We need a wall-mounted charger for electric cars, with a socket that takes the driver's own cable. It's for housing companies and office car parks. They often wire the wall long before anyone orders a charger, and when the electronics fail, one electrician alone should swap them without touching the supply wires. Plan on 100,000 a year. We're a plastics and electronics assembly firm, and our board testers run on low voltage only.

It has to deliver 22 kW: three phases, 230/400 V, 32 A. The socket is a Type 2 to IEC 62196-2. The plug should go in and out with under 100 N. While charging it must be locked, with the lock reaching at least 4 mm into the socket's opening, and it must stand a 100 N tug. If the mains fails, the driver must get the cable back. It cuts off at 30 mA AC or 6 mA DC of leakage. Earth connects first and breaks last at every joint that comes apart. No finger may reach live metal, with the plug out or with the electronics off the wall. The driver should see the state at a glance and sign in with a tag.

It lives outdoors, −30 to +50 °C, at IP54, and takes a 5 J knock. Keep it within 350 mm high, 220 wide and 120 deep, and under 2 kg. It goes on the four holes our installers already drill, 125 mm apart across and 160 mm up. Supply cables are 8 to 22 mm thick and come from above or below. Each terminal takes one 16 mm² core, or two of 10 mm² where the supply runs on to the next charger.

**Design reasoning**

**What the brief loads**

Three jobs pull against each other: wiring that stays on the wall, electronics that leave it, and a socket that people tug. With the socket's axis at 45°, a 100 N pull on the plug splits into 71 N outward and 71 N down. Pushing the plug in reverses both, so the electronics are also lifted with 71 N. Each phase carries 32 A continuously.

**Wire once, swap later**

One box with the supply landed on the circuit board would be simplest, but each swap would mean releasing up to ten 10 mm² cores. So the charger splits in three: a backplate with terminals, a sealed module with all electronics and the socket, and a cover.

A module pushed straight onto its contacts would be pulled off them by the plug, with only screws to hold it. Instead, five blades enter wide slots and the module slides down 8 mm. That moves the blades between sprung leaves and four lugs behind ledges. Pulling the plug now seats the module. Plugging in would lift it, so four posts on the cover fill the lanes above the lugs, with 0.1 mm of play at each end. Their wedge tips push home a module that stands up to about 2 mm high. If it stands higher, the cover won't close.

**Where the water stops**

Sealing the whole box would need a gasket along a seam that is opened on site. I seal only the module. The wiring bay is shielded and drained: a gutter lies behind the cover's top seam and two 4 mm drains sit beside the lower cable entry. The module's halves squeeze a 2 mm silicone cord into a 1.5 mm groove, 25%. Each blade passes through a silicone seal.

**Which way the socket points**

A socket facing straight out would fit in 120 mm, but water can lie in it and the cable hangs across the plug. One facing straight down hides its keyed outline from the driver. At 45° it drains and can still be seen. A rubber cap closes it.

The socket hangs on two feet, 80 mm apart, on a line that crosses the plug's axis, so a straight pull doesn't tip it. A bending cable does. Only the 12 mm feet and the foam-lined hole in the shell resist that. What a hanging cable puts on them has to be worked out and tested before release; if it's too much, the socket needs a third foot off that line.

**Thirty-two amps, joint by joint**

- The terminals are sawn brass bar, 11 × 16 mm, with a 7.5 mm bore and an M6 clamp screw. The bore takes a 16 mm² core, or two of 10 mm² in a twin ferrule.
- Two beryllium copper leaves, 12 × 0.6 mm with a 1 mm slit, grip each blade: 2 × 11 × 0.6 = 13.2 mm², or 2.4 A/mm².
- The copper blades are 8 × 1.5 mm: 2.7 A/mm². Their two solder legs total 7.5 mm² and run at 4.3 A/mm², but only through the 2 mm board.
- The socket contacts are turned brass sleeves with four fingers, closed to 5.6 mm at the mouth for a 6 mm pin. A steel ring backs the fingers. The thinnest section, under that ring, is about 12.8 mm²: 2.5 A/mm².
- The leads from the power board to the socket are 6 mm²: 5.3 A/mm², the highest in this list.

The earth blade stands 2 mm lower than the others, and the earth sleeve 2 mm further forward. Poles sit 22 mm apart, which leaves 6.2 mm between neighbouring rivet heads, with a wall between them.

**A lock that holds by itself**

A solenoid with a return spring either traps the cable when power fails or draws current for the whole charge. A small gear motor turning a crank half a turn needs power only to move. The crank has a 2.5 mm throw, so the 4 mm stainless pin travels 5 mm. At 60 rpm that takes 0.5 s. The motor's 160 Nmm stall torque gives 160 / 2.5 = 64 N at mid-stroke, against about 15 N needed.

The closed end of the carriage's slot stops the crank a few degrees past dead centre, so a push on the pin only presses it harder onto its stop. A cam trips the microswitch in the last 0.4 mm, so a pin standing on a half-inserted plug doesn't count as locked. Storage on the power board is meant to run the 12 V supply for about 2 s after a mains failure, long enough to unlock.

**Shells, and why they are plastic**

The cover and backplate together have about 0.12 m² of skin. At 2.5 mm, aluminium would add nearly 0.5 kg and use up almost all the mass allowance. It would also need earthing and would screen the radio and tag reader. So the cover is polycarbonate for the knock, the backplate flame-retardant PC-ABS and the module shells flame-retardant PC.

The backplate forms the back, sides and top; the cover forms the front and the V-shaped underside. The bay is 30 mm deep: a 22 mm cable on its 5 mm saddle reaches 27 mm. The mouldings that hold live contacts are PBT-GF30 V0, which keeps its shape when hot.

**Making 100,000 a year**

Housings are injection moulded with 2.5 mm main walls and drafted, cored bosses. Vents in the backplate let the tool reach behind the ledges and catches, so those need no slides. Cap, plugs and seals are moulded rubber; the socket gasket is die-cut foam. Blades and leaves are stamped, and the socket contacts are turned, slit and silvered.

The power board can be fed with 12 V alone, so our testers can check its control side. The mains supply on it waits for the test of the finished module.

Bought in are the gear motor, microswitch, leakage sensor, thermistors, board terminals, O-rings, rod seal, tag and fasteners.

**Order of assembly**

1. Fit the terminal base, terminals, block, tag and cable plugs to the backplate.
2. Build the socket: seal, carriage and pin, crimped contacts, then the retainer with motor, crank and switch.
3. Solder blades, terminals and sensor into the power board. Screw it into the rear shell over the blade seals.
4. Fit the socket and lead its phase and neutral wires through the leakage sensor. Add the gaskets and the front shell, which already holds the light guide and control board. Drive ten screws and test.
5. On site: screw the backplate to the wall, wire it, dock the module, snap on the cover, fit the cap and drive one screw from below.

**Check against the brief**

- Size: met, 258 × 193 × 106 mm with the cap shut. While a plug is in, the open cap hangs about 44 mm lower, which makes about 302 mm.
- Mass: met by estimate, 1.5 kg; to be weighed.
- Wall holes: met, 125 × 160 mm.
- Cables: met, except for two from below. The plugs pass 22 mm, and a clamp turned over leaves 16 − 4 − 5 = 7 mm above the saddle, so it grips 8 mm. A full 22 mm cable from below must be squeezed 1 mm by its 4 mm clamp bridge to clear the module. The cap's rubber pad covers most of the lower cable notch, so the installer has to cut it back for such a cable. A cable to the next charger needs its own clamp, so two are supplied. One sits at each end of the wiring bay, and both fit side by side at the top if both cables come from there. Below there is only one entry. If the buyer has sites where the supply both comes and runs on from below, the backplate needs a second one and a wider channel.
- Terminals: met, the 7.5 mm bore takes one 16 mm² core; two stranded cores of 10 mm² need a twin ferrule.
- 22 kW: the sections are as above. About 15 W of loss is an estimate, so full current at 50 °C is to be tested. Thermistors lower the current if it runs hot.
- Type 2 fit: drawn to the standard; to be gauged.
- Plug force: 20 fingers × 10 N × 0.3 friction = 60 N, plus the pilot contacts; to be tested. It depends on how evenly the fingers are closed in, so every mouth is measured across both pairs of fingers and passes at 5.5 to 5.7 mm. At 5.5 mm each finger bends 0.25 mm instead of 0.2 mm, and the 60 N becomes 75 N.
- Lock reach: met, 4.6 mm into the well.
- 100 N tug: about 50 N reaches each lower ledge, some 33 MPa at its root; to be tested.
- Cable back after a mains failure: to be tested. There is no hand release, so a jammed motor means opening the charger, which the driver can't do. That stays open: either the crank gets a release that works from outside, or the buyer agrees to send an electrician.
- Leakage: missed if a relay welds shut, otherwise the cut-off is to be tested. The bought sensor is rated for 30 mA AC and 6 mA DC. There is one relay per pole, so a welded contact is detected, not backed up, and a leakage fault would stay live. Each relay needs a second one in series; their heat and their room on the power board have to be worked out.
- Earth first: met, by 2 mm in the socket and, with the module square, at the blades. Askew in its side play, the module loses about 1 mm of that across the row, and loose terminals take 0.4 mm, which leaves about 0.6 mm.
- Fingers: to be tested with a test finger. The blade slots are 5 mm wide at most, the key holes 6.8 mm, and the live sleeves lie 4 mm behind 6.6 mm holes. The weak spot is an empty wire mouth, with the terminal 4.5 mm behind it. Through a plain notch of 9.5 × 11 mm a fingertip would get that far, and a thin core would leave it nearly as open. So the mouths are round and 7.8 mm wide, with the upper half in the terminal block and the lower half in its base. The test finger's tip has a 4 mm radius: it enters 4 − √(4² − 3.9²) = 3.1 mm and stops 1.4 mm short of the terminal. The collar of a twin ferrule, or of a single 16 mm² one, stays outside, so its sleeve must be at least 4.5 + 9.5 = 14 mm long to lie under the whole clamp screw. Two solid 10 mm² cores don't pass the mouth in their insulation either. The bore ends 4.5 + 13 = 17.5 mm in, so they must be stripped by 14 to 17 mm and pushed in until the insulation meets the mouth; stripped further, they leave live copper bare in front of it.
- IP54: missed in the wiring bay, to be tested on the module. The wiring bay has no gasket, and its 4 mm drains let in the 1 mm wire that IP54 keeps out. It needs drains that stop such a wire, a gasket between its walls and the module's back, and a lid over the strip that the module leaves open at the top; sealing the cover's seam wouldn't help, because the backplate's vents lie behind it. Room for the lid has to be worked out, and the gasket tested under the module's 8 mm slide, which it may make harder.
- The 5 J knock and running at −30 °C: to be tested.
- Swap by one person: met, with the supply switched off. One screw, four hooks freed with the supplied tool, then lift the module 8 mm and take it off.
- State and sign-in: a light strip shows through the cover, and the tag reader's range through it is to be tested. The strip lights as a whole, so it can't show progress.

The model that follows doesn't yet have the changes asked for under leakage and IP54. Both guard people against a shock, so the charger can't be released until they are in and tested.

design.py (build123d, millimetres) builds the pieces and their assembly, and ends with product, the parts list, where each made piece names the folder of its shop programs. Its other words: bodies: what moves as one, the first standing still; joins: how the copies of a body hold; joints: a tree, each at 0 in the pose drawn; holds_by: the pair that keeps a setting, or hand, or load; loops: pins that close a linkage; followers: pushed along until they touch; order: each copy with the way it comes from, and how far; show: about six seconds of the product at work; stands: false if it is held, hung or bolted down; mounted: what a wall, door or bench holds; along: threaded on before the wire is fixed; limbs: a latch, tab or flap that bends as part of its piece; yearly: how many are made in a year; spec: the ratings, loads, sizes and flows of such a product; tools: tool points with their payload; harnesses: wires and cables with their ends, holds and runs, cut to length. Part 1 of 2:

FILE: design.py
"""Wall-mounted 22 kW vehicle charger: a wired backplate, a plug-in module with a locking Type 2 socket, and a snap-on cover."""
from functools import cache
from math import acos, cos, degrees, radians, sin, tan

from build123d import *


# Wall frame: X to the right, Y up, Z out of the wall.
ON_WALL = Plane.XZ.location
WALL, DRAFT, ROOT_R = 2.5, 0.5, 0.8
PILOT, CLEAR, BOSS = 2.4, 3.4, 7  # for 2.9 screws
BIG_PILOT, BIG_CLEAR, BIG_BOSS = 2.8, 4.2, 7.6  # for 3.5 screws

# Cover: three corners of a side facet, and the V of the underside
WIDTH, HEIGHT, DEPTH = 193, 258, 106
CREST, NOSE, WING = Vector(64, HEIGHT, 77), Vector(16.5, 50, 106.5), Vector(WIDTH / 2, 235, 52)
SIDE_FLARE, TOP_FLARE, SHOULDER_W, SHOULDER_DROP, CORNER_R = 21, 17, 44, 4.5, 19
KEEL_Y, KEEL_ANGLE, KEEL_DRAFT, KEEL_R = -7.5, 33, 3.5, 46
BROW_R, GATE_LAND = 6.5, 0.4
CHEEK_BLEND = [((10, 6, 110), 52), ((110, 73, 33), 19), ((260, 174, -82), 18)]  # place and radius at three points along the edge
LIGHT_Y, LIGHT_L, LIGHT_W, KEY_Y = 157, 58, 2, 195
HOOK_X, HOOK_YS, HOOK_T, HOOK_W, CATCH_Z, CATCH_W, BARB = 84, (89, 205), 1.6, 13, 35, 5.6, 1.2
STUD_X, STUD_Y, STUD_Z, STUD_D = 9, 8.4, 44, 4
POST_X, POST_T, GUTTER_W, GUTTER_Y, GUTTER_Z = 80, 1.3, 116, 251, 69.5
TOOL_W, TOOL_T, PRONG_W, PRONG_L = 8, 2.5, 4, 6.5
COVER_SCREW = Plane((0, 5.5, 50), (1, 0, 0), (0, -1, 0))  # its seat in the keel

# Socket frame: Z into the well, Y toward its flat. IEC 62196-2 Type 2 socket-outlet.
TILT = 45
WELL = Plane((0, 31, 86.5), (-1, 0, 0), (0, sin(radians(TILT)), -cos(radians(TILT))))
IN_WELL = ON_WALL * WELL.location
WELL_R, WELL_FLAT, WELL_DEPTH, TUBE_Z = 26, 19, 35.5, 8
POLES = {"PE": (0, 0), "N": (-16, 0), "L1": (16, 0), "L2": (8, -13.9), "L3": (-8, -13.9)}  # from the front, CP, L1 and L2 are on the left
PILOTS = {"CP": (8, 11.2), "PP": (-8, 11.2)}
POWER = dict(pin=6, tube=13.6, sleeve=8, bore=22, slit=17, tail=5.5, cup=3.6, spring=True)
SIGNAL = dict(pin=3, tube=9.1, sleeve=4.5, bore=20, slit=13, tail=2.2, cup=1.1, spring=False)
SLEEVE_Z, BACK_Z, TAIL_Z, EARTH_LEAD = 12, 38, 48, 2
BORE_PLAY, CLOSE_IN, SLIT_W, COLLAR_T, COLLAR_RISE, CUP_DEPTH, CORD = 0.2, 0.3, 0.8, 2, 0.7, 8, 1
SPRING_Z, SPRING_W, SPRING_T, SPRING_SUNK, SPRING_ARC, SPRING_LEG = 3, 3, 0.25, 0.2, 320, 0.4
SPRING_R = POWER["sleeve"] / 2 - SPRING_SUNK - CLOSE_IN * (1 - SPRING_Z / POWER["slit"])
SPRING_GROOVE = [SPRING_Z + s * (SPRING_W / 2 + 0.15) for s in (-1, 1)]
WELL_WALL, WELL_CHAMFER, SNOUT_Z, FLANGE_Z, FLANGE_W, RETAINER_T = 2.2, 0.7, 11, 15.5, 6, 3
RETAINER_SCREWS = [(x, y) for x in (-29, 29) for y in (-10.5, 10.5)]
PROBES, PROBE_D, PROBE_L, PROBE_Z = [(-12, -7), (12, -7)], 3.3, 10, 40  # each between two loaded contacts
FOOT_X, FOOT_W = 40, 12
FOOT = WELL.from_local_coords((0, 0, BACK_Z + RETAINER_T / 2))
FOOT_PLANE = Plane(Pos(0, 0, BACK_Z + RETAINER_T / 2) * Rot(TILT, 0, 0))

# Cap
CAP_RIM, CAP_T, STRAP_T, HINGE_Y = 3.5, 3, 1.5, -30
LIP_L, LIP_GRIP, LIP_LEAD = 6, 0.25, 1.2
PAD_W, PAD_T, PAD_FROM = 49, 2, 9

# Plug lock
PIN_D, PIN_L, PIN_Z, PIN_CHAMFER, KNURL_L, HUB_D, THROW, MOTOR_Y = 4, 14, 23, 0.5, 4.7, 7.8, 2.5, 30.5
CARRIAGE_W, CARRIAGE_H, CARRIAGE_FOOT, CARRIAGE_Z, CRANK_Z, PEG_D, PLAY = 10, 8, -4.5, 25.5, 30.2, 3, 0.2
WEB_D, WEB_T, WEB_OFFSET, CAM_T, CAM_R, LOBE_R, LOBE_AT, SEAL_Y = 8.6, 2.4, 0.8, 5.6, 3.3, 2, 2.9, 21.2
MOTOR_W, MOTOR_H, MOTOR_L, SHAFT_D, SHAFT_L = 12, 10, 24, 3, 7  # N20 frame, its shaft ordered 7 long
SWITCH, SWITCH_X, SWITCH_PEGS = (6.5, 13.3, 5.3), -8.9, [(-1.5, -4), (-1.5, 4)]

# Backplate
OVERHANG, BED_Z, BAY_X, RIB = 0.8, 30, 68, 1.6
WALL_SCREWS = [(x, y) for x in (-62.5, 62.5) for y in (52, 212)]  # 125 x 160 centres
ENTRY_XS, ENTRY_Y, LOW_ENTRY_Y, ENTRY_Z, ENTRY_D, CHANNEL_W = (-31, 0, 31), 238.5, 78, 16, 24, 30
PLUG_H, DRAIN_X, DRAIN_Z, DRAIN_D = 2.7, 12, 5, 4
RELIEF_Y, LOW_RELIEF_Y, RELIEF_Z, SADDLE_Z = 228, 89, 16, 5
RELIEF_SPAN, RELIEF_W, RELIEF_T, BRIDGE_L, BRIDGE_GAP, BRIDGE_T = 31, 9, 3, 23.6, 16, 4
LEDGE_X, LEDGE_YS, LEDGE_L, LEDGE_T, DOCK_TRAVEL = 76, (106, 173), 7, 3.2, 8
LUG_L, LANE_L = 10, 19  # a docking lug, and the lane in which it slides
EYE_X, EYE_Y, EYE_W, EYE_HOLE, EYE_Z = 79, 222, 11, 5, 34.5  # for a padlock of 20 with a shackle of 3.5
TAG_AT, TAG_D, TAG_Z, TAG_STAND = (-44, 77), 20, 27, 12

# Terminals and blades
POLE_PITCH, BLADE_Y = 22, 176
POLE_X = {pole: (k - 2) * POLE_PITCH for k, pole in enumerate(POLES)}
BLADES = {pole: (x, BLADE_Y - EARTH_LEAD * (pole == "PE")) for pole, x in POLE_X.items()}
BLADE_W, BLADE_T, BLADE_L, LEG_W, LEG_L = 8, 1.5, 31, 2.5, 3.5
TERMINAL_W, TERMINAL_H, TERMINAL_L, TERMINAL_Y, TERMINAL_Z = 11, 16, 30.5, 130, 4
CORE_D, CORE_Z, CORE_DEPTH, CLAMP_D, CLAMP_Y, CLAMP_DEPTH = 7.5, 6.7, 13, 6, 6.5, 11
RIVET_D, RIVET_HOLE, RIVET_Y, RIVET_PITCH = 3, 3.1, 26, 8
LEAF_W, LEAF_T, LEAF_R, LEAF_HEEL, LEAF_SLIT, LEAF_SLIT_Y = 12, 0.6, 2, 14, 1, 5
LEAF_RUNS = [(20, 0), (14.2, 23), (3.5, -30)]  # length and lean of foot, arm and lead-in
BLOCK_W, BLOCK_L, BLOCK_Y, BLOCK_WALL, BLOCK_EAR_Z, GUARD_H = 108, 67, 159, 1.5, 11, 5
MOUTH_D, MOUTH_L, SILL_W, SILL_L = 7.8, 6, 11, 4  # the mouth stops a test finger short of the terminal
VISOR_W, VISOR_Y, VISOR_GAP = 104, 191.4, 0.5
BLOCK_SCREWS = [(x, BLOCK_Y + s * (BLOCK_L / 2 + 5)) for x, s in ((-33, -1), (33, -1), (0, 1))]  # clear of the cores' lanes beside the block

# Module
MODULE_W, MODULE_TOP, MODULE_TIP, MODULE_GAP, SEAM_Z, RIM_W, RIM_T = 142, 211, -5.5, 1, 38, 4, 3
GASKET_D, GASKET_AT, GROOVE_W, GROOVE_DEPTH, FOAM_T = 2, -0.2, 2.6, 1.5, 3
EAR_OUT, EAR_H = 3.7, 8
EAR_X, EAR_Y = MODULE_W / 2 + EAR_OUT, MODULE_TOP + EAR_OUT
EARS = [(0, EAR_Y, 0), (0, 11.1, 180)] + [(s * x, y, -s * turn) for s in (-1, 1) for x, y, turn in ((57, EAR_Y, 0), (EAR_X, 148, 90), (EAR_X, 78, 90), (45, 34, 135))]
SHELL_SCREWS = [Pos(x, y) * Rot(0, 0, turn) for x, y, turn in EARS]
BLADE_POCKET, SEAL_T, SEAL_LEAD, LEG_HOLE, BOARD_HOLE = (5.6, 12.1), 3, 0.7, 3, 3.2
LID_STOPS = [Pos(s * 55, MODULE_TIP + 55) * Rot(0, 0, s * 45) for s in (-1, 1)]
POWER_Z, POWER_T, POWER_FROM = 36.5, 2, 72
POWER_TOP = POWER_Z + POWER_T
POWER_SCREWS = [(x, y) for x in (-61, 61) for y in (80, 201)]
OUTLETS = {"PE": (-44, 107, -45), "N": (-30, 121, -25), "L1": (-11, 126.3, -65), "L2": (11, 126.3, -115), "L3": (30, 121, -155)}  # place, and heading of the mouth
AT_OUTLET = {pole: Pos(x, y) * Rot(0, 0, heading) for pole, (x, y, heading) in OUTLETS.items()}
OUTLET_L, OUTLET_W, OUTLET_H, OUTLET_MOUTH_Z, OUTLET_HOLE = 14, 10, 21, 8.5, 1.6
OUTLET_PINS = [(x, y) for x in (-3.8, 3.8) for y in (-2.5, 2.5)]
RING_Y, RING_D, RING_BORE, RING_T = 105, 26, 16, 9
CONTROL_W, CONTROL_L, CONTROL_Y, CONTROL_Z, CONTROL_T = 60, 104, 152, 72, 1.6
CONTROL_SCREWS = [(x, y) for x in (-25, 25) for y in (106, 166)]
GUIDE_W, GUIDE_L, GUIDE_Z = 3.4, 61, 75.6
KEY_SPRING_L, KEY_SEAT_D, KEY_PAD_D = 5.3, 9, 13  # the touch key's spring as fitted, 8 free

FRONT = Plane((0, NOSE.Y, NOSE.Z), (1, 0, 0), Vector(1, 0, 0).cross(CREST - NOSE))
LIGHT_AXIS, KEY_AXIS = (Axis((0, y, 0), (0, 0, 1)) for y in (LIGHT_Y, KEY_Y))
FACET = Plane(NOSE, z_dir=(WING - NOSE).cross(CREST - NOSE))
UNDERSIDES = [Plane((0, KEEL_Y, 0), z_dir=(s * sin(radians(KEEL_ANGLE)), -cos(radians(KEEL_ANGLE)), tan(radians(KEEL_DRAFT)))) for s in (1, -1)]


def level(z):
    return Plane.XY.offset(z)


def across(y):
    """The plane at height y, with X and Z as its axes; it faces down."""
    return Plane.XZ.offset(-y)


def pairs(x, ys):
    return [(s * x, y) for s in (-1, 1) for y in ys]


def cored_hole(d, depth):
    """A drafted pilot hole, down from each of the current places."""
    Cone(d / 2 - (depth - 4) * tan(radians(DRAFT)), d / 2 + 4 * tan(radians(DRAFT)), depth, align=(Align.CENTER, Align.CENTER, Align.MAX), mode=Mode.SUBTRACT)


def ridge(a, b, inset, ends, reach=600):
    """All that lies inset behind two planes, which meet in a blend."""
    edge = a.offset(-inset).intersect(b.offset(-inset))
    half = radians(a.z_dir.get_angle(b.z_dir)) / 2
    with BuildPart() as wedge:
        for near, radius in ends:
            at = edge.position + edge.direction * (Vector(near) - edge.position).dot(edge.direction)
            with BuildSketch(Plane(at, a.z_dir + b.z_dir, edge.direction)) as section:
                Polygon((0, 0), (-reach * sin(half), reach * cos(half)), (-reach, 0), (-reach * sin(half), -reach * cos(half)), align=None)
                fillet(section.vertices().sort_by(Axis.X)[-1], radius - inset)
        loft(ruled=True)
    return wedge.part


def keel(inset):
    return ridge(*UNDERSIDES, inset, [((0, 0, -40), KEEL_R), ((0, 0, 120), KEEL_R)])


@cache
def shield(inset):
    """The faceted form that cover and module share, inset from the cover's face."""
    with BuildPart() as form:
        add(ridge(FACET, UNDERSIDES[0], inset, CHEEK_BLEND))
        add(keel(inset), mode=Mode.INTERSECT)
        add(ridge(FRONT, -WELL, inset, [((x, 0, 0), BROW_R) for x in (-WIDTH, WIDTH)]), mode=Mode.INTERSECT)
        split(bisect_by=Plane.YZ)
        mirror(about=Plane.YZ)
    return form.part


def flare(inset, start):
    """Top and sides, which spread from the wall to the cover's edges."""
    with BuildPart() as form:
        for z in (start, DEPTH + 4):
            half = WING.X + (z - WING.Z) * tan(radians(SIDE_FLARE)) - inset
            top = CREST.Y + GATE_LAND + (z - CREST.Z) * tan(radians(TOP_FLARE)) - inset
            side = [(half, -20), (half, top - SHOULDER_DROP), (half - SHOULDER_W + inset, top)]
            with BuildSketch(level(z)) as section:
                Polygon(*side, *[(-x, y) for x, y in side[::-1]], align=None)
                fillet(section.vertices().group_by(Axis.Y)[1], CORNER_R - inset)
        loft(ruled=True)
    return form.part


def dee(grow, drop=0):
    """The well's outline, grown all round; drop lengthens it away from the flat."""
    with BuildSketch() as shape:
        if drop:
            with Locations((0, -drop / 2)):
                SlotCenterToCenter(drop, 2 * (WELL_R + grow), rotation=90)
        else:
            Circle(WELL_R + grow)
        split(bisect_by=across(WELL_FLAT + grow))
        fillet(shape.vertices().group_by(Axis.Y)[-1], max(2 + 2 * grow, 1))
    return shape.sketch


def module_outline(grow):
    half = MODULE_W / 2
    with BuildSketch() as shape:
        Polygon((0, MODULE_TIP), (half, MODULE_TIP + half), (half, MODULE_TOP), (-half, MODULE_TOP), (-half, MODULE_TIP + half), align=None)
        corners = shape.vertices().sort_by(Axis.Y)[1:]
        fillet(corners, 10)
        fillet(shape.vertices().sort_by(Axis.Y)[0], 49)
        if grow:
            offset(amount=grow)
    return shape.sketch


def screw_ears():
    with BuildSketch() as ears, Locations(SHELL_SCREWS), Locations((0, -2)):
        SlotCenterToCenter(4, BOSS, rotation=90)
    return ears.sketch


def hook_eyes():
    """The eyes of the right-hand hooks."""
    with BuildPart() as eyes:
        with BuildSketch(Plane.YZ.offset(HOOK_X - HOOK_T)), Locations([(y, CATCH_Z - 0.35) for y in HOOK_YS]):
            Rectangle(CATCH_W + 1, 5, align=(Align.CENTER, Align.MIN))
        extrude(amount=30, taper=-1)
    return eyes.part


def keel_holes():
    """For the cap's studs and the cover's screw."""
    with BuildPart() as holes:
        with BuildSketch(across(STUD_Y + 1)), Locations(pairs(STUD_X, [STUD_Z])):
            Circle(STUD_D / 2)
        for start, d in ((-3, BIG_CLEAR), (0, BOSS)):
            with BuildSketch(COVER_SCREW.offset(start)):
                Circle(d / 2 - 0.2)
        extrude(amount=35)
    return holes.part


def cover_posts():
    """Wedges that fill the lanes above the module's lugs, on webs that centre the cover in the backplate's flared sides."""
    places = [(POST_X, y + (LUG_L + LANE_L) / 2) for y in LEDGE_YS]
    with BuildPart() as posts:
        for at in places:
            for z, less in ((BED_Z, 4.5), (SEAM_Z - RIM_T, PLAY), (SEAM_Z + 27, PLAY)):
                grow = 2 * (z - SEAM_Z) * tan(radians(DRAFT))
                with BuildSketch(level(z)), Locations(at):
                    Rectangle(POST_T + grow, LANE_L - LUG_L - less + grow)
            loft(ruled=True)
        with BuildSketch(level(SEAM_Z - 2)), Locations(places):
            Rectangle(20, POST_T, align=(Align.MIN, Align.CENTER))
        extrude(amount=28, taper=-DRAFT)
        add(flare(OVERHANG + WALL / cos(radians(SIDE_FLARE)) + PLAY, 1), mode=Mode.INTERSECT)
        mirror(about=Plane.YZ)
    return posts.part


def make_front_cover():
    with BuildPart() as cover:
        add(shield(0))
        add(flare(0, 1), mode=Mode.INTERSECT)
        split(bisect_by=across(HEIGHT))
        with Locations(FRONT.offset(-0.8).intersect(KEY_AXIS)):
            Sphere(1.6)  # the pip that marks the touch key
        with BuildPart(mode=Mode.SUBTRACT):
            add(shield(WALL))
            # four hooks stand in the hollow
            with BuildSketch(level(CATCH_Z - 4)), Locations(pairs(HOOK_X, HOOK_YS)):
                Rectangle(HOOK_T, HOOK_W)
            extrude(amount=30, taper=-DRAFT, mode=Mode.SUBTRACT)
            add(cover_posts(), mode=Mode.SUBTRACT)
            # a gutter behind the top seam
            with BuildSketch(level(GUTTER_Z)), Locations((0, GUTTER_Y)):
                Rectangle(GUTTER_W, POST_T)
            extrude(amount=10, taper=-DRAFT, mode=Mode.SUBTRACT)
        add([hook_eyes(), hook_eyes().mirror(Plane.YZ), keel_holes()], mode=Mode.SUBTRACT)
        # socket opening, relieved below so that the cover goes on straight
        for z, drop in ((-0.2, 0.2), (WALL + 0.4, WALL + 1)):
            with BuildSketch(WELL.offset(z)):
                add(dee(WELL_WALL + 0.3, drop))
        loft(ruled=True, mode=Mode.SUBTRACT)
        # notch for a cable from below
        with BuildSketch(across(14)) as notch:
            Trapezoid(CHANNEL_W + 2, BED_Z, 86, align=(Align.CENTER, Align.MIN))
            fillet(notch.vertices().group_by(Axis.Y)[-1], 10)
        extrude(amount=20, mode=Mode.SUBTRACT)
        # light slot, flared inward to find the light guide
        for depth, grow in ((-0.1, 0.5), (WALL + 0.1, 2)):
            with BuildSketch(FRONT.offset(-depth).shift_origin(LIGHT_AXIS)):
                SlotOverall(LIGHT_L + 1 + grow, LIGHT_W + grow, rotation=90)
        loft(ruled=True, mode=Mode.SUBTRACT)
    return cover.part


def make_release_tool():
    """Supplied loose, and laid on the top entries. Its prongs reach through two vents and free both hooks of one side; the bar stops them on the backplate."""
    pitch = HOOK_YS[1] - HOOK_YS[0]
    with BuildPart() as tool:
        with BuildSketch() as shape:
            Rectangle(pitch + PRONG_W, TOOL_W)
            with Locations(pairs(pitch / 2, [TOOL_W / 2])):
                Rectangle(PRONG_W, PRONG_L, align=(Align.CENTER, Align.MIN))
            fillet(shape.vertices(), 1)
        extrude(amount=TOOL_T, taper=1)
    return tool.part


def make_socket_cap():
    to_well = WELL.location.inverse()
    with BuildPart() as anchor:
        # the pad lies round the cover's keel, over most of the cable notch; it is cut back for a cable from below
        with BuildSketch(across(20)) as plan:
            with Locations((0, PAD_FROM)):
                Rectangle(PAD_W, 60, align=(Align.CENTER, Align.MIN))
            fillet(plan.vertices().group_by(Axis.Y)[0], 18)
            with Locations(pairs(16, [60])):
                SlotOverall(7, 4, mode=Mode.SUBTRACT)  # windows that let the strap fold
            with Locations((0, COVER_SCREW.origin.Z)):
                Circle(BOSS / 2 - 0.5, mode=Mode.SUBTRACT)
        extrude(amount=25)
        add(keel(-PAD_T), mode=Mode.INTERSECT)
        add(keel(0), mode=Mode.SUBTRACT)
        with Locations([Pos(x, STUD_Y, z) * Rot(-90, 0, 0) for x, z in pairs(STUD_X, [STUD_Z])]):
            Cylinder(STUD_D / 2, WALL + 1.5, align=(Align.CENTER, Align.CENTER, Align.MAX))
            Cone(STUD_D / 2 + 0.7, 1.5, 2, align=(Align.CENTER, Align.CENTER, Align.MIN))
    with BuildPart() as cap:
        # strap
        with BuildSketch(), Locations((0, HINGE_Y)):
            Rectangle(PAD_W - 3, 28)
        extrude(amount=-STRAP_T)
        add(to_well * keel(-PAD_T / 2), mode=Mode.INTERSECT)
        add(to_well * anchor.part)
        split(bisect_by=level(-STRAP_T))
        # lid, finger ledge, and sealing lip with its lead-in
        with BuildSketch():
            add(dee(CAP_RIM))
        extrude(amount=-CAP_T, taper=15)
        for z, width, height, top in ((-CAP_T, 30, 3.5, 2.6), (-CAP_T - 2, 20, 1.5, 2.5)):
            with BuildSketch(level(z)), Locations((0, WELL_FLAT + top)):
                Rectangle(width, height, align=(Align.CENTER, Align.MAX))
        loft(ruled=True)
        for z, grow in ((0, LIP_GRIP), (LIP_L / 2, LIP_GRIP), (LIP_L, LIP_GRIP - LIP_LEAD)):
            with BuildSketch(level(z)):
                offset(dee(0), grow)
        loft(ruled=True)
        with BuildSketch():
            add(dee(-2))
        extrude(amount=LIP_L, taper=-1, mode=Mode.SUBTRACT)
    return cap.part


def tub(wall):
    """The backplate's outside, or its hollow, with an upright seat for the top cable entries."""
    with BuildPart() as form:
        add(flare(OVERHANG + wall / cos(radians(SIDE_FLARE)), wall))
        with BuildSketch(level(wall)), Locations((0, ENTRY_Y)):
            Rectangle(96 - 2 * wall, 30)
        extrude(amount=20, taper=-1)
        with BuildSketch(), Locations((0, ENTRY_Y - wall)):
            Rectangle(102 + 2 * wall, 30, align=(Align.CENTER, Align.MIN))
        extrude(amount=BED_Z + 1 + wall, taper=1, mode=Mode.SUBTRACT)
        fillet(form.edges().group_by(Axis.Z)[0], ROOT_R)
    return form.part


def side_windows():
    """Vents behind the ledges, the catches and the padlock's eye."""
    def window(x, y, length, top, lower_draft=3):
        with BuildPart() as vent:
            for down in (top + 1, 0):
                grow, lower = down * tan(radians(3)), down * tan(radians(lower_draft))
                with BuildSketch(level(top - down)), Locations((x - grow, y - lower)):
                    Rectangle(18 + 2 * grow, length + lower + grow, align=Align.MIN)
            loft(ruled=True)
        return vent.part

    with BuildPart() as windows:
        add([window(LEDGE_X, y, LEDGE_L + 0.2, SEAM_Z + 0.3, DRAFT) for y in LEDGE_YS])
        add([window(LEDGE_X, y - CATCH_W / 2 - 0.2, CATCH_W + 0.4, CATCH_Z) for y in HOOK_YS])
        mirror(about=Plane.YZ)
        add(window(EYE_X - EYE_W / 2 - 0.2, EYE_Y - EYE_W / 2 - 0.2, EYE_W + 0.4, EYE_Z).mirror(Plane.YZ))
    return windows.part


def top_entries(length):
    with BuildPart() as holes:
        with BuildSketch(across(ENTRY_Y - 3)), Locations([(x, ENTRY_Z) for x in ENTRY_XS]):
            Circle(ENTRY_D / 2)
        extrude(amount=-length)
    return holes.part


def low_entry(length):
    """With the wiring bay's two drains beside it."""
    with BuildPart() as holes:
        with BuildSketch(across(LOW_ENTRY_Y + 2)):
            with Locations((0, ENTRY_Z)):
                Circle(ENTRY_D / 2)
            with Locations(pairs(DRAIN_X, [DRAIN_Z])):
                Circle(DRAIN_D / 2)
        extrude(amount=length)
    return holes.part


def make_backplate():
    relief_bosses = pairs(RELIEF_SPAN / 2, [RELIEF_Y, LOW_RELIEF_Y]) + pairs(1.5 * RELIEF_SPAN, [RELIEF_Y])
    ledge_z, stop_t = SEAM_Z + 0.3, RIB - 0.2
    with BuildPart() as ribs:
        # wall of the wiring bay and of the cable channel, half of each
        with BuildSketch(level(BED_Z)):
            with BuildLine():
                Polyline((BAY_X + 1, HEIGHT), (BAY_X + 1, LOW_ENTRY_Y + 21), (CHANNEL_W / 2 + 1, LOW_ENTRY_Y), (CHANNEL_W / 2 + 1, -5))
                offset(amount=RIB / 2)
            make_face()
            with Locations((0, LOW_ENTRY_Y)):
                Rectangle(CHANNEL_W + 4, 2)
            with Locations([(BAY_X + 1, y) for y in LEDGE_YS]):
                Rectangle(25, RIB, align=(Align.MIN, Align.MAX))
        extrude(amount=-BED_Z, taper=-DRAFT)
        # end stops and ledges for the module's lugs, sloped to lead its rim in
        for y in LEDGE_YS:
            for z, x in ((BED_Z, LEDGE_X - 0.7), (ledge_z - 1.5, LEDGE_X - 0.6), (ledge_z, LEDGE_X)):
                with BuildSketch(level(z)), Locations((x, y - stop_t / 2)):
                    Rectangle(20, stop_t + 2 * (ledge_z - z) * tan(radians(DRAFT)), align=(Align.MIN, Align.CENTER))
            loft(ruled=True)
            for z, x in ((ledge_z, LEDGE_X), (ledge_z + LEDGE_T, LEDGE_X + 1.5)):
                with BuildSketch(level(z)), Locations((x, y + LEDGE_L)):
                    Rectangle(20, LEDGE_L + stop_t, align=(Align.MIN, Align.MAX))
            loft(ruled=True)
        # ribs that end the lanes and back the cover's posts
        with BuildSketch(level(ledge_z)), Locations([(LEDGE_X + 1.5, y + LANE_L) for y in LEDGE_YS]):
            Rectangle(20, RIB, align=Align.MIN)
        extrude(amount=-ledge_z, taper=-DRAFT)
        # catches for the cover's hooks
        for z, back in ((CATCH_Z, 0), (CATCH_Z + 8, 4.5)):
            with BuildSketch(level(z)), Locations((HOOK_X + HOOK_T / 2 - BARB + back, HOOK_YS[0])):
                Rectangle(10, CATCH_W - back / 3, align=(Align.MIN, Align.CENTER))
        catch = loft(ruled=True)
        add(Pos(0, HOOK_YS[1] - HOOK_YS[0]) * catch)
        split(bisect_by=Plane.YZ)
        mirror(about=Plane.YZ)
        # the padlock's eye
        with BuildSketch(level(EYE_Z)), Locations((-EYE_X, EYE_Y)):
            SlotCenterPoint((-EYE_W / 2, 0), (0, 0), EYE_W)
            Circle(EYE_HOLE / 2, mode=Mode.SUBTRACT)
        extrude(amount=RIM_T)
    with BuildPart() as plate:
        add(tub(0))
        with BuildPart(mode=Mode.SUBTRACT):
            add(tub(WALL))
            add(ribs.part, mode=Mode.SUBTRACT)
        add(shield(WALL), mode=Mode.INTERSECT)
        add(side_windows(), mode=Mode.SUBTRACT)
        add([top_entries(6), low_entry(4)], mode=Mode.SUBTRACT)
        # saddles under the cables, and bosses for strain relief and terminal block
        with BuildSketch(level(WALL)), Locations([(x, RELIEF_Y) for x in ENTRY_XS] + [(0, LOW_RELIEF_Y)]):
            Rectangle(RELIEF_SPAN - 5, RIB)
        extrude(amount=SADDLE_Z - WALL, taper=DRAFT)
        for places, boss, pilot, top in ((relief_bosses, BIG_BOSS, BIG_PILOT, RELIEF_Z), (BLOCK_SCREWS, BOSS, PILOT, BLOCK_EAR_Z)):
            with BuildSketch(level(WALL)), Locations(places):
                Circle(boss / 2)
            extrude(amount=top - WALL, taper=DRAFT)
            with Locations(level(top)), Locations(places):
                cored_hole(pilot, top - WALL)
        # a stand that brings the tag near its reader
        with BuildSketch(level(WALL)), Locations(TAG_AT):
            Circle(TAG_STAND / 2)
        extrude(amount=TAG_Z - WALL, taper=DRAFT)
        with Locations((*TAG_AT, TAG_Z)):
            cored_hole(TAG_STAND - 2 * RIB - 0.4, TAG_Z - WALL)
        # screw holes, and drains for the side channels
        with BuildSketch(), Locations(WALL_SCREWS + pairs(21, [10])):
            Circle(2.5)
        extrude(amount=WALL, mode=Mode.SUBTRACT)
    return plate.part


def make_sealing_plug():
    """Its membrane is pierced for a cable of 8 to 22, or left blind."""
    r = ENTRY_D / 2
    with BuildPart() as plug:
        with BuildSketch(Plane.XZ):
            Polygon((0, PLUG_H), (r + 1.3, PLUG_H), (r + 1.3, 1.1), (r + 0.3, 1.1), (r + 0.3, -1.2), (r + 0.9, -1.2), (r - 0.2, -3), (r - 0.9, -3), (r - 1, 1.5), (0, 1.5), align=None)
        revolve(axis=Axis.Z)
    return plug.part


def make_strain_relief():
    """Bridge up it grips cables of 15 to 22, turned over 8 to 15; either way it stays under the module's back."""
    with BuildPart() as bar:
        with BuildSketch(level(RELIEF_T)):
            SlotCenterToCenter(RELIEF_SPAN, RELIEF_W)
            Rectangle(BRIDGE_GAP, RELIEF_W, mode=Mode.SUBTRACT)
        extrude(amount=-RELIEF_T, taper=1)
        with BuildSketch(level(RELIEF_T)):
            Rectangle(BRIDGE_L, RELIEF_W)
        extrude(amount=BRIDGE_T, taper=3)
        with Locations(pairs(RELIEF_SPAN / 2, [0])):
            Hole(BIG_CLEAR / 2)
    return bar.part


def make_terminal():
    """A pillar terminal for solid or ferruled cores: one of up to 16 mm2, or two of 10."""
    with BuildPart() as terminal:
        Box(TERMINAL_W, TERMINAL_L, TERMINAL_H, align=(Align.CENTER, Align.MIN, Align.MIN))
        with BuildSketch(level(CORE_Z)):
            Polygon((0, 0), (CORE_D / 2, 0), (CORE_D / 2, CORE_DEPTH), (0, CORE_DEPTH + 0.3 * CORE_D), align=None)
        revolve(axis=Axis((0, 0, CORE_Z), (0, 1, 0)), mode=Mode.SUBTRACT)
        with Locations((0, CLAMP_Y, TERMINAL_H)):
            Hole(CLAMP_D / 2, CLAMP_DEPTH)
        with Locations(Plane.YZ), Locations([(y, TERMINAL_H / 2) for y in (RIVET_Y - RIVET_PITCH, RIVET_Y)]):
            Hole(RIVET_HOLE / 2)
    return terminal.part


def make_contact_leaf():
    """Drawn free: the blade springs each leaf back by 0.5."""
    points = [Vector(-LEAF_HEEL, LEAF_T / 2)]
    for length, lean in LEAF_RUNS:
        points.append(points[-1] + Vector(length, 0).rotate(Axis.Z, -lean))
    with BuildPart() as leaf:
        with BuildLine(Plane.YZ):
            FilletPolyline(*[(p.X, p.Y) for p in points], radius=LEAF_R + LEAF_T / 2)
        with BuildSketch(across(-LEAF_HEEL)):
            Rectangle(LEAF_W, LEAF_T, align=(Align.CENTER, Align.MIN))
        sweep()
        with Locations((0, 0), (0, -RIVET_PITCH)):
            Hole(RIVET_HOLE / 2)
        with BuildSketch(), Locations((0, LEAF_SLIT_Y + 10)):
            SlotCenterToCenter(20, LEAF_SLIT, rotation=90)
        extrude(amount=10, both=True, mode=Mode.SUBTRACT)
    return leaf.part


def wire_mouths(notched=False):
    """Round holes in line with the terminals' bores; the block is notched below them for the base's sills."""
    with BuildPart() as mouths:
        with BuildSketch(across(TERMINAL_Y)), Locations([(x, TERMINAL_Z + CORE_Z) for x in POLE_X.values()]):
            Circle(MOUTH_D / 2)
            if notched:
                Trapezoid(SILL_W + 2 * PLAY, CORE_Z + 1, 90 - DRAFT, align=(Align.CENTER, Align.MAX))
        extrude(amount=MOUTH_L)
    return mouths.part


def block_ears(width):
    with BuildSketch() as ears, Locations([(x, y + (3 if y < BLOCK_Y else -3)) for x, y in BLOCK_SCREWS]):
        SlotCenterToCenter(6, width, rotation=90)
    return ears.sketch


def chambers(inset=0):
    """One for each pole."""
    with BuildSketch() as rooms, Locations((0, BLOCK_Y)):
        Rectangle(BLOCK_W - 2 * (BLOCK_WALL + inset), BLOCK_L - 2 * (BLOCK_WALL + inset))
        with GridLocations(POLE_PITCH, 0, len(POLES) - 1, 1):
            Rectangle(BLOCK_WALL + 2 * inset, BLOCK_L, mode=Mode.SUBTRACT)
        fillet(rooms.vertices(), 1)
    return rooms.sketch


def make_terminal_base():
    """The block's heat-resistant floor, which keeps live metal off the backplate. Its ears fit over the block's bosses."""
    with BuildPart() as base:
        with BuildSketch(level(WALL)):
            with Locations((0, BLOCK_Y)):
                RectangleRounded(BLOCK_W, BLOCK_L, 2.5)
            add(block_ears(BOSS + 4))
            with Locations(BLOCK_SCREWS):
                Circle(BOSS / 2 + PLAY, mode=Mode.SUBTRACT)
        extrude(amount=TERMINAL_Z - WALL)
        # a rim rises into each chamber, and holds the terminal against the key's torque
        with BuildSketch(level(TERMINAL_Z)):
            add(chambers(PLAY))
            with Locations([(x, TERMINAL_Y + TERMINAL_L / 2) for x in POLE_X.values()]):
                Rectangle(TERMINAL_W + PLAY, TERMINAL_L + 2 * PLAY, mode=Mode.SUBTRACT)
            with Locations([(x, BLADE_Y) for x in POLE_X.values()]):
                Rectangle(TERMINAL_W + 3, 26, mode=Mode.SUBTRACT)
        extrude(amount=(TERMINAL_H - LEAF_W) / 2 - PLAY)
        # sills form the lower half of the wire mouths
        with BuildSketch(level(TERMINAL_Z)), Locations([(x, BLOCK_Y - BLOCK_L / 2) for x in POLE_X.values()]):
            Rectangle(SILL_W, SILL_L, align=(Align.CENTER, Align.MIN))
        extrude(amount=CORE_Z - PLAY, taper=DRAFT)
        add(wire_mouths(), mode=Mode.SUBTRACT)
    return base.part


def make_terminal_block():
    roof = TERMINAL_Z + TERMINAL_H
    columns = [(x, 0) for x in POLE_X.values()]
    with BuildPart() as block:
        with BuildSketch(level(TERMINAL_Z)), Locations((0, BLOCK_Y)):
            RectangleRounded(BLOCK_W, BLOCK_L, 2.5)
        extrude(amount=TERMINAL_H + BLOCK_WALL, taper=DRAFT)
        with BuildSketch(level(BLOCK_EAR_Z)):
            add(block_ears(BOSS + 1))
        extrude(amount=WALL)
        # the chambers, with cheeks beside the clamp screws that end above the base's rims
        with BuildSketch(level(TERMINAL_Z)):
            add(chambers())
            with Locations(columns), Locations(pairs(TERMINAL_W / 2 + 3.1, [TERMINAL_Y + CLAMP_Y])):
                Rectangle(6, BLOCK_WALL, mode=Mode.SUBTRACT)
        extrude(amount=TERMINAL_H, taper=DRAFT, mode=Mode.SUBTRACT)
        with BuildSketch(level(TERMINAL_Z)):
            add(chambers())
        extrude(amount=2.5, taper=DRAFT, mode=Mode.SUBTRACT)
        # a visor reaches to the module's back, and keeps wires and drips off the bare blades
        with BuildSketch(level(roof + BLOCK_WALL)), Locations((0, VISOR_Y)):
            SlotOverall(VISOR_W, BLOCK_WALL)
        extrude(amount=BED_Z - VISOR_GAP - roof - BLOCK_WALL, taper=DRAFT)
        # collars for the key, keyholes for the blades
        with BuildSketch(level(roof + BLOCK_WALL)), Locations(columns), Locations((0, TERMINAL_Y + CLAMP_Y)):
            Circle(5)
        extrude(amount=GUARD_H, taper=1)
        with BuildSketch(level(roof)), Locations(columns):
            with Locations((0, TERMINAL_Y + CLAMP_Y)):
                Circle(CLAMP_D / 2 + 0.4)
            with Locations((0, BLADE_Y)):
                SlotOverall(16, BLADE_T + 1.3, rotation=90)
            with Locations((0, BLADE_Y + DOCK_TRAVEL)):
                SlotOverall(12, 5, rotation=90)
        extrude(amount=BLOCK_WALL + GUARD_H + 1, taper=DRAFT, mode=Mode.SUBTRACT)
        add(wire_mouths(notched=True), mode=Mode.SUBTRACT)
        with Locations(BLOCK_SCREWS):
            Hole(CLEAR / 2 + 0.1)
    return block.part


def make_rear_shell():
    floor, rim, seat = BED_Z + WALL, SEAM_Z - RIM_T, FOOT.Z - RETAINER_T / 2
    posts = pairs(FOOT_X, [FOOT.Y])
    with BuildPart() as shell:
        with BuildSketch(level(rim)):
            add([module_outline(RIM_W), screw_ears()])
            with Locations(pairs(MODULE_W / 2 + RIM_W + 1, LEDGE_YS)):
                Rectangle(12, LUG_L, align=(Align.CENTER, Align.MIN))  # docking lugs
        extrude(amount=RIM_T)
        with BuildSketch(level(rim)):
            add(module_outline(0))
        extrude(amount=BED_Z - rim, taper=1)
        with BuildSketch(level(rim)), Locations(pairs(MODULE_W / 2 + RIM_W, [y + up for y in LEDGE_YS for up in (2, 7)])):
            Rectangle(12, 2)  # gussets under the lugs
        extrude(amount=BED_Z + 0.5 - rim, taper=1)
        with BuildPart(mode=Mode.SUBTRACT) as hollow:
            with BuildSketch(level(SEAM_Z)):
                add(module_outline(-WALL))
            extrude(amount=floor - SEAM_Z, taper=1)
            fillet(hollow.edges().group_by(Axis.Z)[0], ROOT_R)
        with BuildSketch(level(SEAM_Z)):
            add(module_outline(GASKET_AT + GROOVE_W / 2))
            add(module_outline(GASKET_AT - GROOVE_W / 2), mode=Mode.SUBTRACT)
        extrude(amount=-GROOVE_DEPTH, mode=Mode.SUBTRACT)
        # under the board: bosses, props between the outlets, pockets for the blade seals
        with BuildSketch(level(floor)):
            with Locations(POWER_SCREWS):
                Circle(BOSS / 2)
            with Locations(pairs(POLE_PITCH, [122]) + pairs(55, [112])):
                SlotOverall(10, RIB, rotation=90)
            with Locations(*BLADES.values()):
                RectangleRounded(BLADE_POCKET[0] + 2 * RIB, BLADE_POCKET[1] + 2 * RIB, 2 + RIB)
        extrude(amount=POWER_Z - floor, taper=1)
        with BuildSketch(level(POWER_Z)), Locations(*BLADES.values()):
            RectangleRounded(*BLADE_POCKET, 2)
        extrude(amount=floor - POWER_Z, taper=DRAFT, mode=Mode.SUBTRACT)
        with BuildSketch(level(BED_Z)), Locations(*BLADES.values()):
            Rectangle(BLADE_T + 0.5, BLADE_W + 0.5)
        extrude(amount=WALL, taper=-15, mode=Mode.SUBTRACT)  # funnels for the blades
        with BuildSketch(level(BED_Z)), Locations(POWER_SCREWS):
            Circle(BOSS / 2 - 0.5)
        extrude(amount=-3.5, taper=2)
        # two ribs rise past the seam and centre the front shell
        for z, top, inset in ((floor, SEAM_Z, WALL - 0.5), (SEAM_Z, SEAM_Z + 2.5, WALL + PLAY)):
            with BuildSketch(level(z)), Locations(LID_STOPS), Locations((0, inset)):
                Rectangle(RIB - (z - floor) / 20, 8 - 2 * (inset - 1), align=(Align.CENTER, Align.MIN))
            extrude(amount=top - z, taper=1)
        # braced posts for the socket's feet
        with BuildSketch(level(floor)), Locations(posts):
            Circle(BIG_BOSS / 2 + 0.3)
        extrude(amount=seat - floor, taper=DRAFT)
        for post in posts:
            for z, thick, length in ((floor, 2, 24), (seat - 2, 1.5, 9)):
                with BuildSketch(level(z)), Locations(post):
                    Rectangle(thick, length)
            loft(ruled=True)
        with Locations(level(seat)), Locations(posts):
            cored_hole(BIG_PILOT, 11)
        with Locations([Pos(*at, BED_Z) * Rot(180, 0, 0) for at in posts]):
            cored_hole(4.4, seat - BED_Z - 11 - WALL)
        with Locations(level(POWER_Z)), Locations(POWER_SCREWS):
            cored_hole(PILOT, 8.3)
        with Locations(level(SEAM_Z)), Locations(SHELL_SCREWS):
            Hole(CLEAR / 2)
    return shell.part


def hood(wall):
    """The front shell's outside, or its hollow."""
    with BuildPart() as form:
        with BuildSketch(level(SEAM_Z)):
            add(module_outline(-wall))
        extrude(amount=DEPTH - SEAM_Z, taper=1.5)
        split(bisect_by=WELL.offset(SNOUT_Z + wall))
        add(shield(WALL + MODULE_GAP + wall), mode=Mode.INTERSECT)
        fillet([edge for edge in form.edges() if edge.bounding_box().min.Z > SEAM_Z + 1], ROOT_R + WALL - wall)
    return form.part


def cover_screw_pilot():
    with BuildPart() as pilot:
        with BuildSketch(COVER_SCREW.offset(-10.2)):
            Circle(PILOT / 2 - 0.04)
        extrude(amount=40, taper=-DRAFT)
    return pilot.part


def make_front_shell():
    seat = CONTROL_Z + CONTROL_T
    with BuildPart() as shell:
        add(hood(0))
        with BuildSketch(level(SEAM_Z)):
            add(module_outline(RIM_W))
            with Locations((-EYE_X, EYE_Y)):  # the padlock's eye
                SlotCenterPoint((6, -9), (0, 0), EYE_W)
                Circle(EYE_HOLE / 2, mode=Mode.SUBTRACT)
        extrude(amount=WALL)
        with BuildSketch(level(SEAM_Z)):
            add(screw_ears())
        extrude(amount=EAR_H, taper=1)
        # the cover's screw draws this boss, and so the module, down on its stops
        with BuildPart():
            with BuildSketch(level(SEAM_Z)), Locations((0, COVER_SCREW.origin.Y)):
                Rectangle(BOSS + 0.2, 11, align=(Align.CENTER, Align.MIN))
            extrude(amount=COVER_SCREW.origin.Z + BOSS / 2 - SEAM_Z, taper=1)
            add(keel(WALL), mode=Mode.INTERSECT)
        add(cover_screw_pilot(), mode=Mode.SUBTRACT)
        # a pad carries the touch key across to the cover
        with BuildSketch(FRONT.offset(-WALL - PLAY).shift_origin(KEY_AXIS)):
            Circle(KEY_PAD_D / 2)
        extrude(amount=-MODULE_GAP, taper=-15)
        with Locations(SHELL_SCREWS), Locations(Pos(0, 0, SEAM_Z) * Rot(180, 0, 0)):
            cored_hole(PILOT, EAR_H)
        with BuildPart(mode=Mode.SUBTRACT):
            add(hood(WALL))
            with BuildPart(mode=Mode.SUBTRACT):  # bosses for the control board
                with BuildSketch(level(seat)), Locations(CONTROL_SCREWS):
                    Circle(BOSS / 2 - 0.5)
                extrude(amount=25, taper=-DRAFT)
                with Locations([Pos(*at, seat) * Rot(180, 0, 0) for at in CONTROL_SCREWS]):
                    cored_hole(PILOT, 25)
            with BuildSketch(level(seat + KEY_SPRING_L)), Locations((0, KEY_Y)):  # a level seat for the key's spring
                Circle(KEY_SEAT_D / 2)
            extrude(amount=WALL, taper=-1, mode=Mode.SUBTRACT)
        with BuildSketch(WELL.offset(SNOUT_Z - 0.2)):
            add(dee(WELL_WALL + 0.4))
        extrude(amount=WALL + 0.4, mode=Mode.SUBTRACT)
        with BuildSketch(level(GUIDE_Z)), Locations((0, LIGHT_Y)):
            SlotOverall(GUIDE_L + 0.5, GUIDE_W + 0.5, rotation=90)
        extrude(amount=25, taper=DRAFT, mode=Mode.SUBTRACT)
    return shell.part


def make_light_guide():
    inside = FRONT.offset(-2 * WALL - MODULE_GAP)
    slope = FRONT.z_dir.Z
    with BuildPart() as guide:
        # a blade from the lamps through the cover's slot, widest at its flange
        with BuildSketch(level(GUIDE_Z)), Locations((0, LIGHT_Y)):
            SlotOverall(GUIDE_L - 0.5, GUIDE_W - 0.5, rotation=90)
        for plane, less in ((inside, 0), (FRONT.offset(-WALL - 0.5), 0.2)):
            with BuildSketch(plane.shift_origin(LIGHT_AXIS)):
                SlotOverall(GUIDE_L / slope - less, GUIDE_W - less, rotation=90)
        loft(ruled=True)
        with BuildSketch(inside.shift_origin(LIGHT_AXIS)):
            RectangleRounded(GUIDE_W + 5, GUIDE_L + 6, 3)
        extrude(amount=-1.5, dir=(0, 0, 1))
        for depth, less in ((WALL + 0.5, 0), (0, 0.1)):
            with BuildSketch(FRONT.offset(-depth).shift_origin(LIGHT_AXIS)):
                SlotOverall(LIGHT_L / slope - less, LIGHT_W - less, rotation=90)
        loft(ruled=True)
    return guide.part


def make_shell_gasket():
    path = module_outline(GASKET_AT).wire()
    with BuildPart() as gasket:
        with BuildSketch(Plane(path @ 0, (0, 0, 1), path % 0)):
            Circle(GASKET_D / 2)
        sweep(path=path)
    return gasket.part


def make_socket_gasket():
    with BuildPart() as gasket:
        with BuildSketch():
            add(dee(FLANGE_W - 0.3))
            add(dee(WELL_WALL), mode=Mode.SUBTRACT)
        extrude(amount=FOAM_T)
    return gasket.part


def make_blade():
    """Its two legs pass through the power board, whose underside lies at y = 0."""
    with BuildPart() as blade:
        with BuildSketch() as flat:
            with Locations((0, LEG_L)):
                Rectangle(BLADE_W, BLADE_L + LEG_L, align=(Align.CENTER, Align.MAX))
            Rectangle(BLADE_W - 2 * LEG_W, LEG_L, align=(Align.CENTER, Align.MIN), mode=Mode.SUBTRACT)
            fillet(flat.vertices().filter_by_position(Axis.Y, -1, LEG_L + 1), BLADE_T / 2)
            fillet(flat.vertices().group_by(Axis.Y)[0], 2)
        extrude(amount=BLADE_T / 2, both=True)
    return blade.part


def make_blade_seal():
    with BuildPart() as seal:
        with BuildSketch():
            RectangleRounded(BLADE_POCKET[0] + 0.4, BLADE_POCKET[1] + 0.4, 2.2)
            Rectangle(BLADE_T - 0.3, BLADE_W - 0.3, mode=Mode.SUBTRACT)
        extrude(amount=SEAL_T)
        for z, way in ((SEAL_LEAD, -1), (SEAL_T - SEAL_LEAD, 1)):  # a lead-in on each face
            with BuildSketch(level(z)):
                Rectangle(BLADE_T - 0.3, BLADE_W - 0.3)
            extrude(amount=way, taper=-35, mode=Mode.SUBTRACT)
    return seal.part


def make_power_board():
    with BuildPart() as board:
        with BuildSketch() as shape:
            add(module_outline(-WALL - 1))
            split(bisect_by=across(POWER_FROM), keep=Keep.BOTTOM)
            with Locations((0, POWER_FROM)):
                RectangleRounded(36, 32, 4, mode=Mode.SUBTRACT)  # room for the socket's wires
            with Locations(POWER_SCREWS):
                Circle(BOARD_HOLE / 2, mode=Mode.SUBTRACT)
            with Locations(*BLADES.values()), GridLocations(0, BLADE_W - LEG_W, 1, 2):
                Circle(LEG_HOLE / 2, mode=Mode.SUBTRACT)
            with Locations(*AT_OUTLET.values()), Locations(OUTLET_PINS):
                Circle(OUTLET_HOLE / 2, mode=Mode.SUBTRACT)
        extrude(amount=POWER_T)
    return board.part


def make_control_board():
    with BuildPart() as board:
        with BuildSketch():
            with Locations((0, CONTROL_Y)):
                RectangleRounded(CONTROL_W, CONTROL_L, 3)
            with Locations(CONTROL_SCREWS):
                Circle(BOARD_HOLE / 2, mode=Mode.SUBTRACT)
        extrude(amount=CONTROL_T)
    return board.part


def lock_bore():
    with BuildPart() as bore:
        for y, d in ((WELL_FLAT - 0.5, PIN_D + PLAY), (SEAL_Y, 8)):
            with BuildSketch(across(y)), Locations((0, PIN_Z)):
                Circle(d / 2)
            extrude(amount=-40)
    return bore.part


def make_socket_insert():
    flange_back = FLANGE_Z + WALL
    with BuildPart() as insert:
        with BuildSketch(level(FLANGE_Z)):
            add(dee(FLANGE_W))
            with Locations(RETAINER_SCREWS):
                Circle(BOSS / 2)
        extrude(amount=WALL)
        with BuildSketch(level(FLANGE_Z)):
            add(dee(WELL_WALL))
        extrude(amount=-FLANGE_Z, taper=DRAFT)
        with BuildSketch(level(flange_back)):
            add(dee(WELL_WALL))
            for at in RETAINER_SCREWS[:2]:
                SlotCenterPoint((0, 0), at, BOSS)
        extrude(amount=BACK_Z - flange_back, taper=DRAFT)
        # on the flat: the seal's pad, ribs and walls that guide the carriage and stop motor and switch
        side = CARRIAGE_W / 2 + PLAY
        for x, width, top, end in ((0, 2 * side + 1, SEAL_Y + 2.1, PIN_Z + 5.5), (side + 1, 2, MOTOR_Y + THROW, BACK_Z), (-side - 1, 2, MOTOR_Y + THROW, BACK_Z - SWITCH[2] - PLAY),
                                   (side, 2, MOTOR_Y + 2.2, CARRIAGE_Z - PLAY), (-side, 2, MOTOR_Y + 2.2, CARRIAGE_Z - PLAY)):
            with BuildSketch(level(flange_back)), Locations((x, top)):
                Rectangle(width, top - WELL_FLAT, align=(Align.CENTER, Align.MAX))
            extrude(amount=end - flange_back, taper=DRAFT)
        with BuildPart(mode=Mode.SUBTRACT) as hollow:
            with BuildSketch():
                add(dee(0))
            extrude(amount=WELL_DEPTH, taper=DRAFT)
            fillet(hollow.edges().group_by(Axis.Z)[-1], ROOT_R)
        for z, grow in ((0, WELL_CHAMFER), (3 * WELL_CHAMFER, -WELL_CHAMFER)):
            with BuildSketch(level(z)):
                offset(dee(0), grow)
        loft(ruled=True, mode=Mode.SUBTRACT)
        add(lock_bore(), mode=Mode.SUBTRACT)
        for name, at in (POLES | PILOTS).items():
            size, lead = POWER if name in POLES else SIGNAL, EARTH_LEAD * (name == "PE")
            with BuildSketch(level(TUBE_Z)), Locations(at):
                Circle(size["tube"] / 2)
            extrude(amount=WELL_DEPTH - TUBE_Z, taper=-DRAFT)
            # mouth for the pin, room for the sleeve, seat for O-ring and collar with its lead-in
            mouth, room, seat = size["pin"] / 2 + 0.3, size["sleeve"] / 2 + 0.15, size["sleeve"] / 2 + 0.8 * CORD
            lip, step = SLEEVE_Z - lead - 0.3, BACK_Z - lead - COLLAR_T - 1.5 * CORD
            with BuildSketch(Plane((*at, 0), (1, 0, 0), (0, -1, 0))):
                Polygon((0, TUBE_Z), (mouth, TUBE_Z), (mouth + 0.05, lip), (room, lip), (room + 0.2, step), (seat, step),
                        (seat + 0.05, BACK_Z - 0.8), (seat + 0.4, BACK_Z), (0, BACK_Z), align=None)
            revolve(axis=Axis((*at, 0), (0, 0, 1)), mode=Mode.SUBTRACT)
        with Locations(level(BACK_Z)), Locations(RETAINER_SCREWS):
            cored_hole(PILOT, BACK_Z - flange_back)
    return insert.part


def make_contact_retainer():
    back = BACK_Z + RETAINER_T
    web = FOOT_X - FOOT_W / 2
    with BuildPart() as retainer:
        with BuildSketch(level(BACK_Z)):
            add(dee(WELL_WALL))
            RectangleRounded(2 * web + 2, 30, 4)
            with Locations((-2.5, MOTOR_Y - 2)):
                RectangleRounded(23, 20, 2)
        extrude(amount=RETAINER_T)
        # feet, parallel to the wall, on webs
        with BuildSketch(level(BACK_Z + RETAINER_T / 2)), Locations(pairs(web + 0.7, [0])):
            Rectangle(3, 15)
        extrude(amount=6, both=True, taper=1)
        with BuildSketch(FOOT_PLANE), Locations(pairs(FOOT_X, [0])):
            Rectangle(FOOT_W, FOOT_W)
            Rectangle(BIG_CLEAR, BIG_CLEAR, mode=Mode.SUBTRACT)
        extrude(amount=RETAINER_T / 2, both=True)
        # collars round the crimps, bridged by blind pockets for the thermistors, and a spigot that sets the earth contact ahead
        with BuildSketch(level(back)):
            with Locations(*POLES.values()):
                Circle(POWER["tail"] / 2 + 2)
            for a, b in (("N", "L3"), ("L1", "L2")):
                SlotCenterPoint((Vector(POLES[a]) + POLES[b]) / 2, POLES[a], POWER["tail"] + 4)
        extrude(amount=TAIL_Z - back, taper=DRAFT)
        with Locations(level(TAIL_Z)), Locations(PROBES):
            cored_hole(PROBE_D + PLAY, TAIL_Z - PROBE_Z)
        with BuildSketch(level(BACK_Z)):
            Circle(POWER["sleeve"] / 2 + COLLAR_RISE)
        extrude(amount=-EARTH_LEAD)
        # a tongue behind the carriage keeps a pull on the locked plug off the motor
        with BuildSketch(level(BACK_Z)), Locations((0, MOTOR_Y - MOTOR_H / 2 - 0.3)):
            Rectangle(CARRIAGE_W - 0.4, 3.4, align=(Align.CENTER, Align.MAX))
        extrude(amount=CRANK_Z - BACK_Z, taper=DRAFT)
        with BuildSketch(level(BACK_Z - EARTH_LEAD)):
            for places, d in ((POLES.values(), POWER["tail"]), (PILOTS.values(), SIGNAL["tail"] + 1)):
                with Locations(*places):
                    Circle(d / 2 + 0.25)
        extrude(amount=TAIL_Z - BACK_Z + EARTH_LEAD, taper=DRAFT, mode=Mode.SUBTRACT)
        # the motor's sleeve, with a window for its tags, and the switch's pegs
        for size, length, mode in (((MOTOR_W + 4, MOTOR_H + 4, 2), MOTOR_L + 1.9, Mode.ADD), ((MOTOR_W + 0.5, MOTOR_H + 0.5, 0.3), MOTOR_L + 0.5, Mode.SUBTRACT), ((10, 5, 1), MOTOR_L + 2, Mode.SUBTRACT)):
            with BuildSketch(level(BACK_Z)), Locations((0, MOTOR_Y)):
                RectangleRounded(*size)
            extrude(amount=length, taper=DRAFT, mode=mode)
        with BuildSketch(level(BACK_Z)), Locations((SWITCH_X, MOTOR_Y)), Locations(SWITCH_PEGS):
            Circle(0.8)
        extrude(amount=-1.4)
        with Locations(level(back)), Locations(RETAINER_SCREWS):
            Hole(CLEAR / 2)
    return retainer.part

def contact(size, close_in=CLOSE_IN):
    """A sleeve that clears the plug's pin, slit into four fingers that close in to grip it at the mouth (z = 0); a collar, and a crimp barrel."""
    r, bore, tail, cup, slit = size["sleeve"] / 2, (size["pin"] + BORE_PLAY) / 2, size["tail"] / 2, size["cup"] / 2, size["slit"]
    back, end = BACK_Z - SLEEVE_Z, TAIL_Z - SLEEVE_Z
    near, far = SPRING_GROOVE
    groove = [(r, near), (r - SPRING_SUNK, near), (r - SPRING_SUNK, far), (r, far)] if size["spring"] else []
    finger = [(bore, slit), (bore, 0.4), (bore + 0.4, 0), (r, 0), *groove, (r, slit)]
    with BuildPart() as sleeve:
        with BuildSketch(Plane.XZ):
            Polygon(*[(x - close_in * (1 - z / slit), z) for x, z in finger],
                    (r, back - COLLAR_T), (r + COLLAR_RISE, back - COLLAR_T), (r + COLLAR_RISE, back), (tail, back), (tail, end),
                    (cup, end), (cup, end - CUP_DEPTH), (0, end - CUP_DEPTH - 0.6 * cup), (0, size["bore"] + 0.6 * bore), (bore, size["bore"]), align=None)
        revolve(axis=Axis.Z)
        root, mouth = SLIT_W / 2, SLIT_W / 2 - close_in * sin(radians(45))
        for plane in (Plane.XZ, Plane.YZ):
            with BuildSketch(plane):
                Polygon((mouth, 0), (root, slit), (-root, slit), (-mouth, 0), align=None)
            extrude(amount=2 * r, both=True, mode=Mode.SUBTRACT)
    return sleeve.part


def make_contact_spring():
    """An open ring, formed tighter than it sits, that keeps the fingers on the pin when the brass is hot or worn."""
    with BuildPart() as ring:
        with BuildSketch(Plane.XZ), Locations((SPRING_R, 0)):
            Rectangle(SPRING_T, SPRING_W, align=(Align.MIN, Align.CENTER))
        revolve(axis=Axis.Z, revolution_arc=SPRING_ARC)
        for end in ring.faces().sort_by(SortBy.AREA)[:2]:
            extrude(end, amount=SPRING_LEG)
    return ring.part


def make_power_contact():
    return contact(POWER)


def make_signal_contact():
    return contact(SIGNAL)


def make_lock_pin():
    """Its nose lies at z = 0; the far end is knurled."""
    with BuildPart() as pin:
        Cylinder(PIN_D / 2, PIN_L, align=(Align.CENTER, Align.CENTER, Align.MIN))
        chamfer(pin.edges().sort_by(Axis.Z)[0], PIN_CHAMFER)
    return pin.part


def carriage_slot():
    """Its closed end stops the crank just past each dead centre."""
    with BuildPart() as slot:
        with BuildSketch(level(CRANK_Z - 3.1)):
            SlotCenterPoint((-CARRIAGE_W / 2, 0), (0, 0), PEG_D + PLAY)
        extrude(amount=25)
    return slot.part
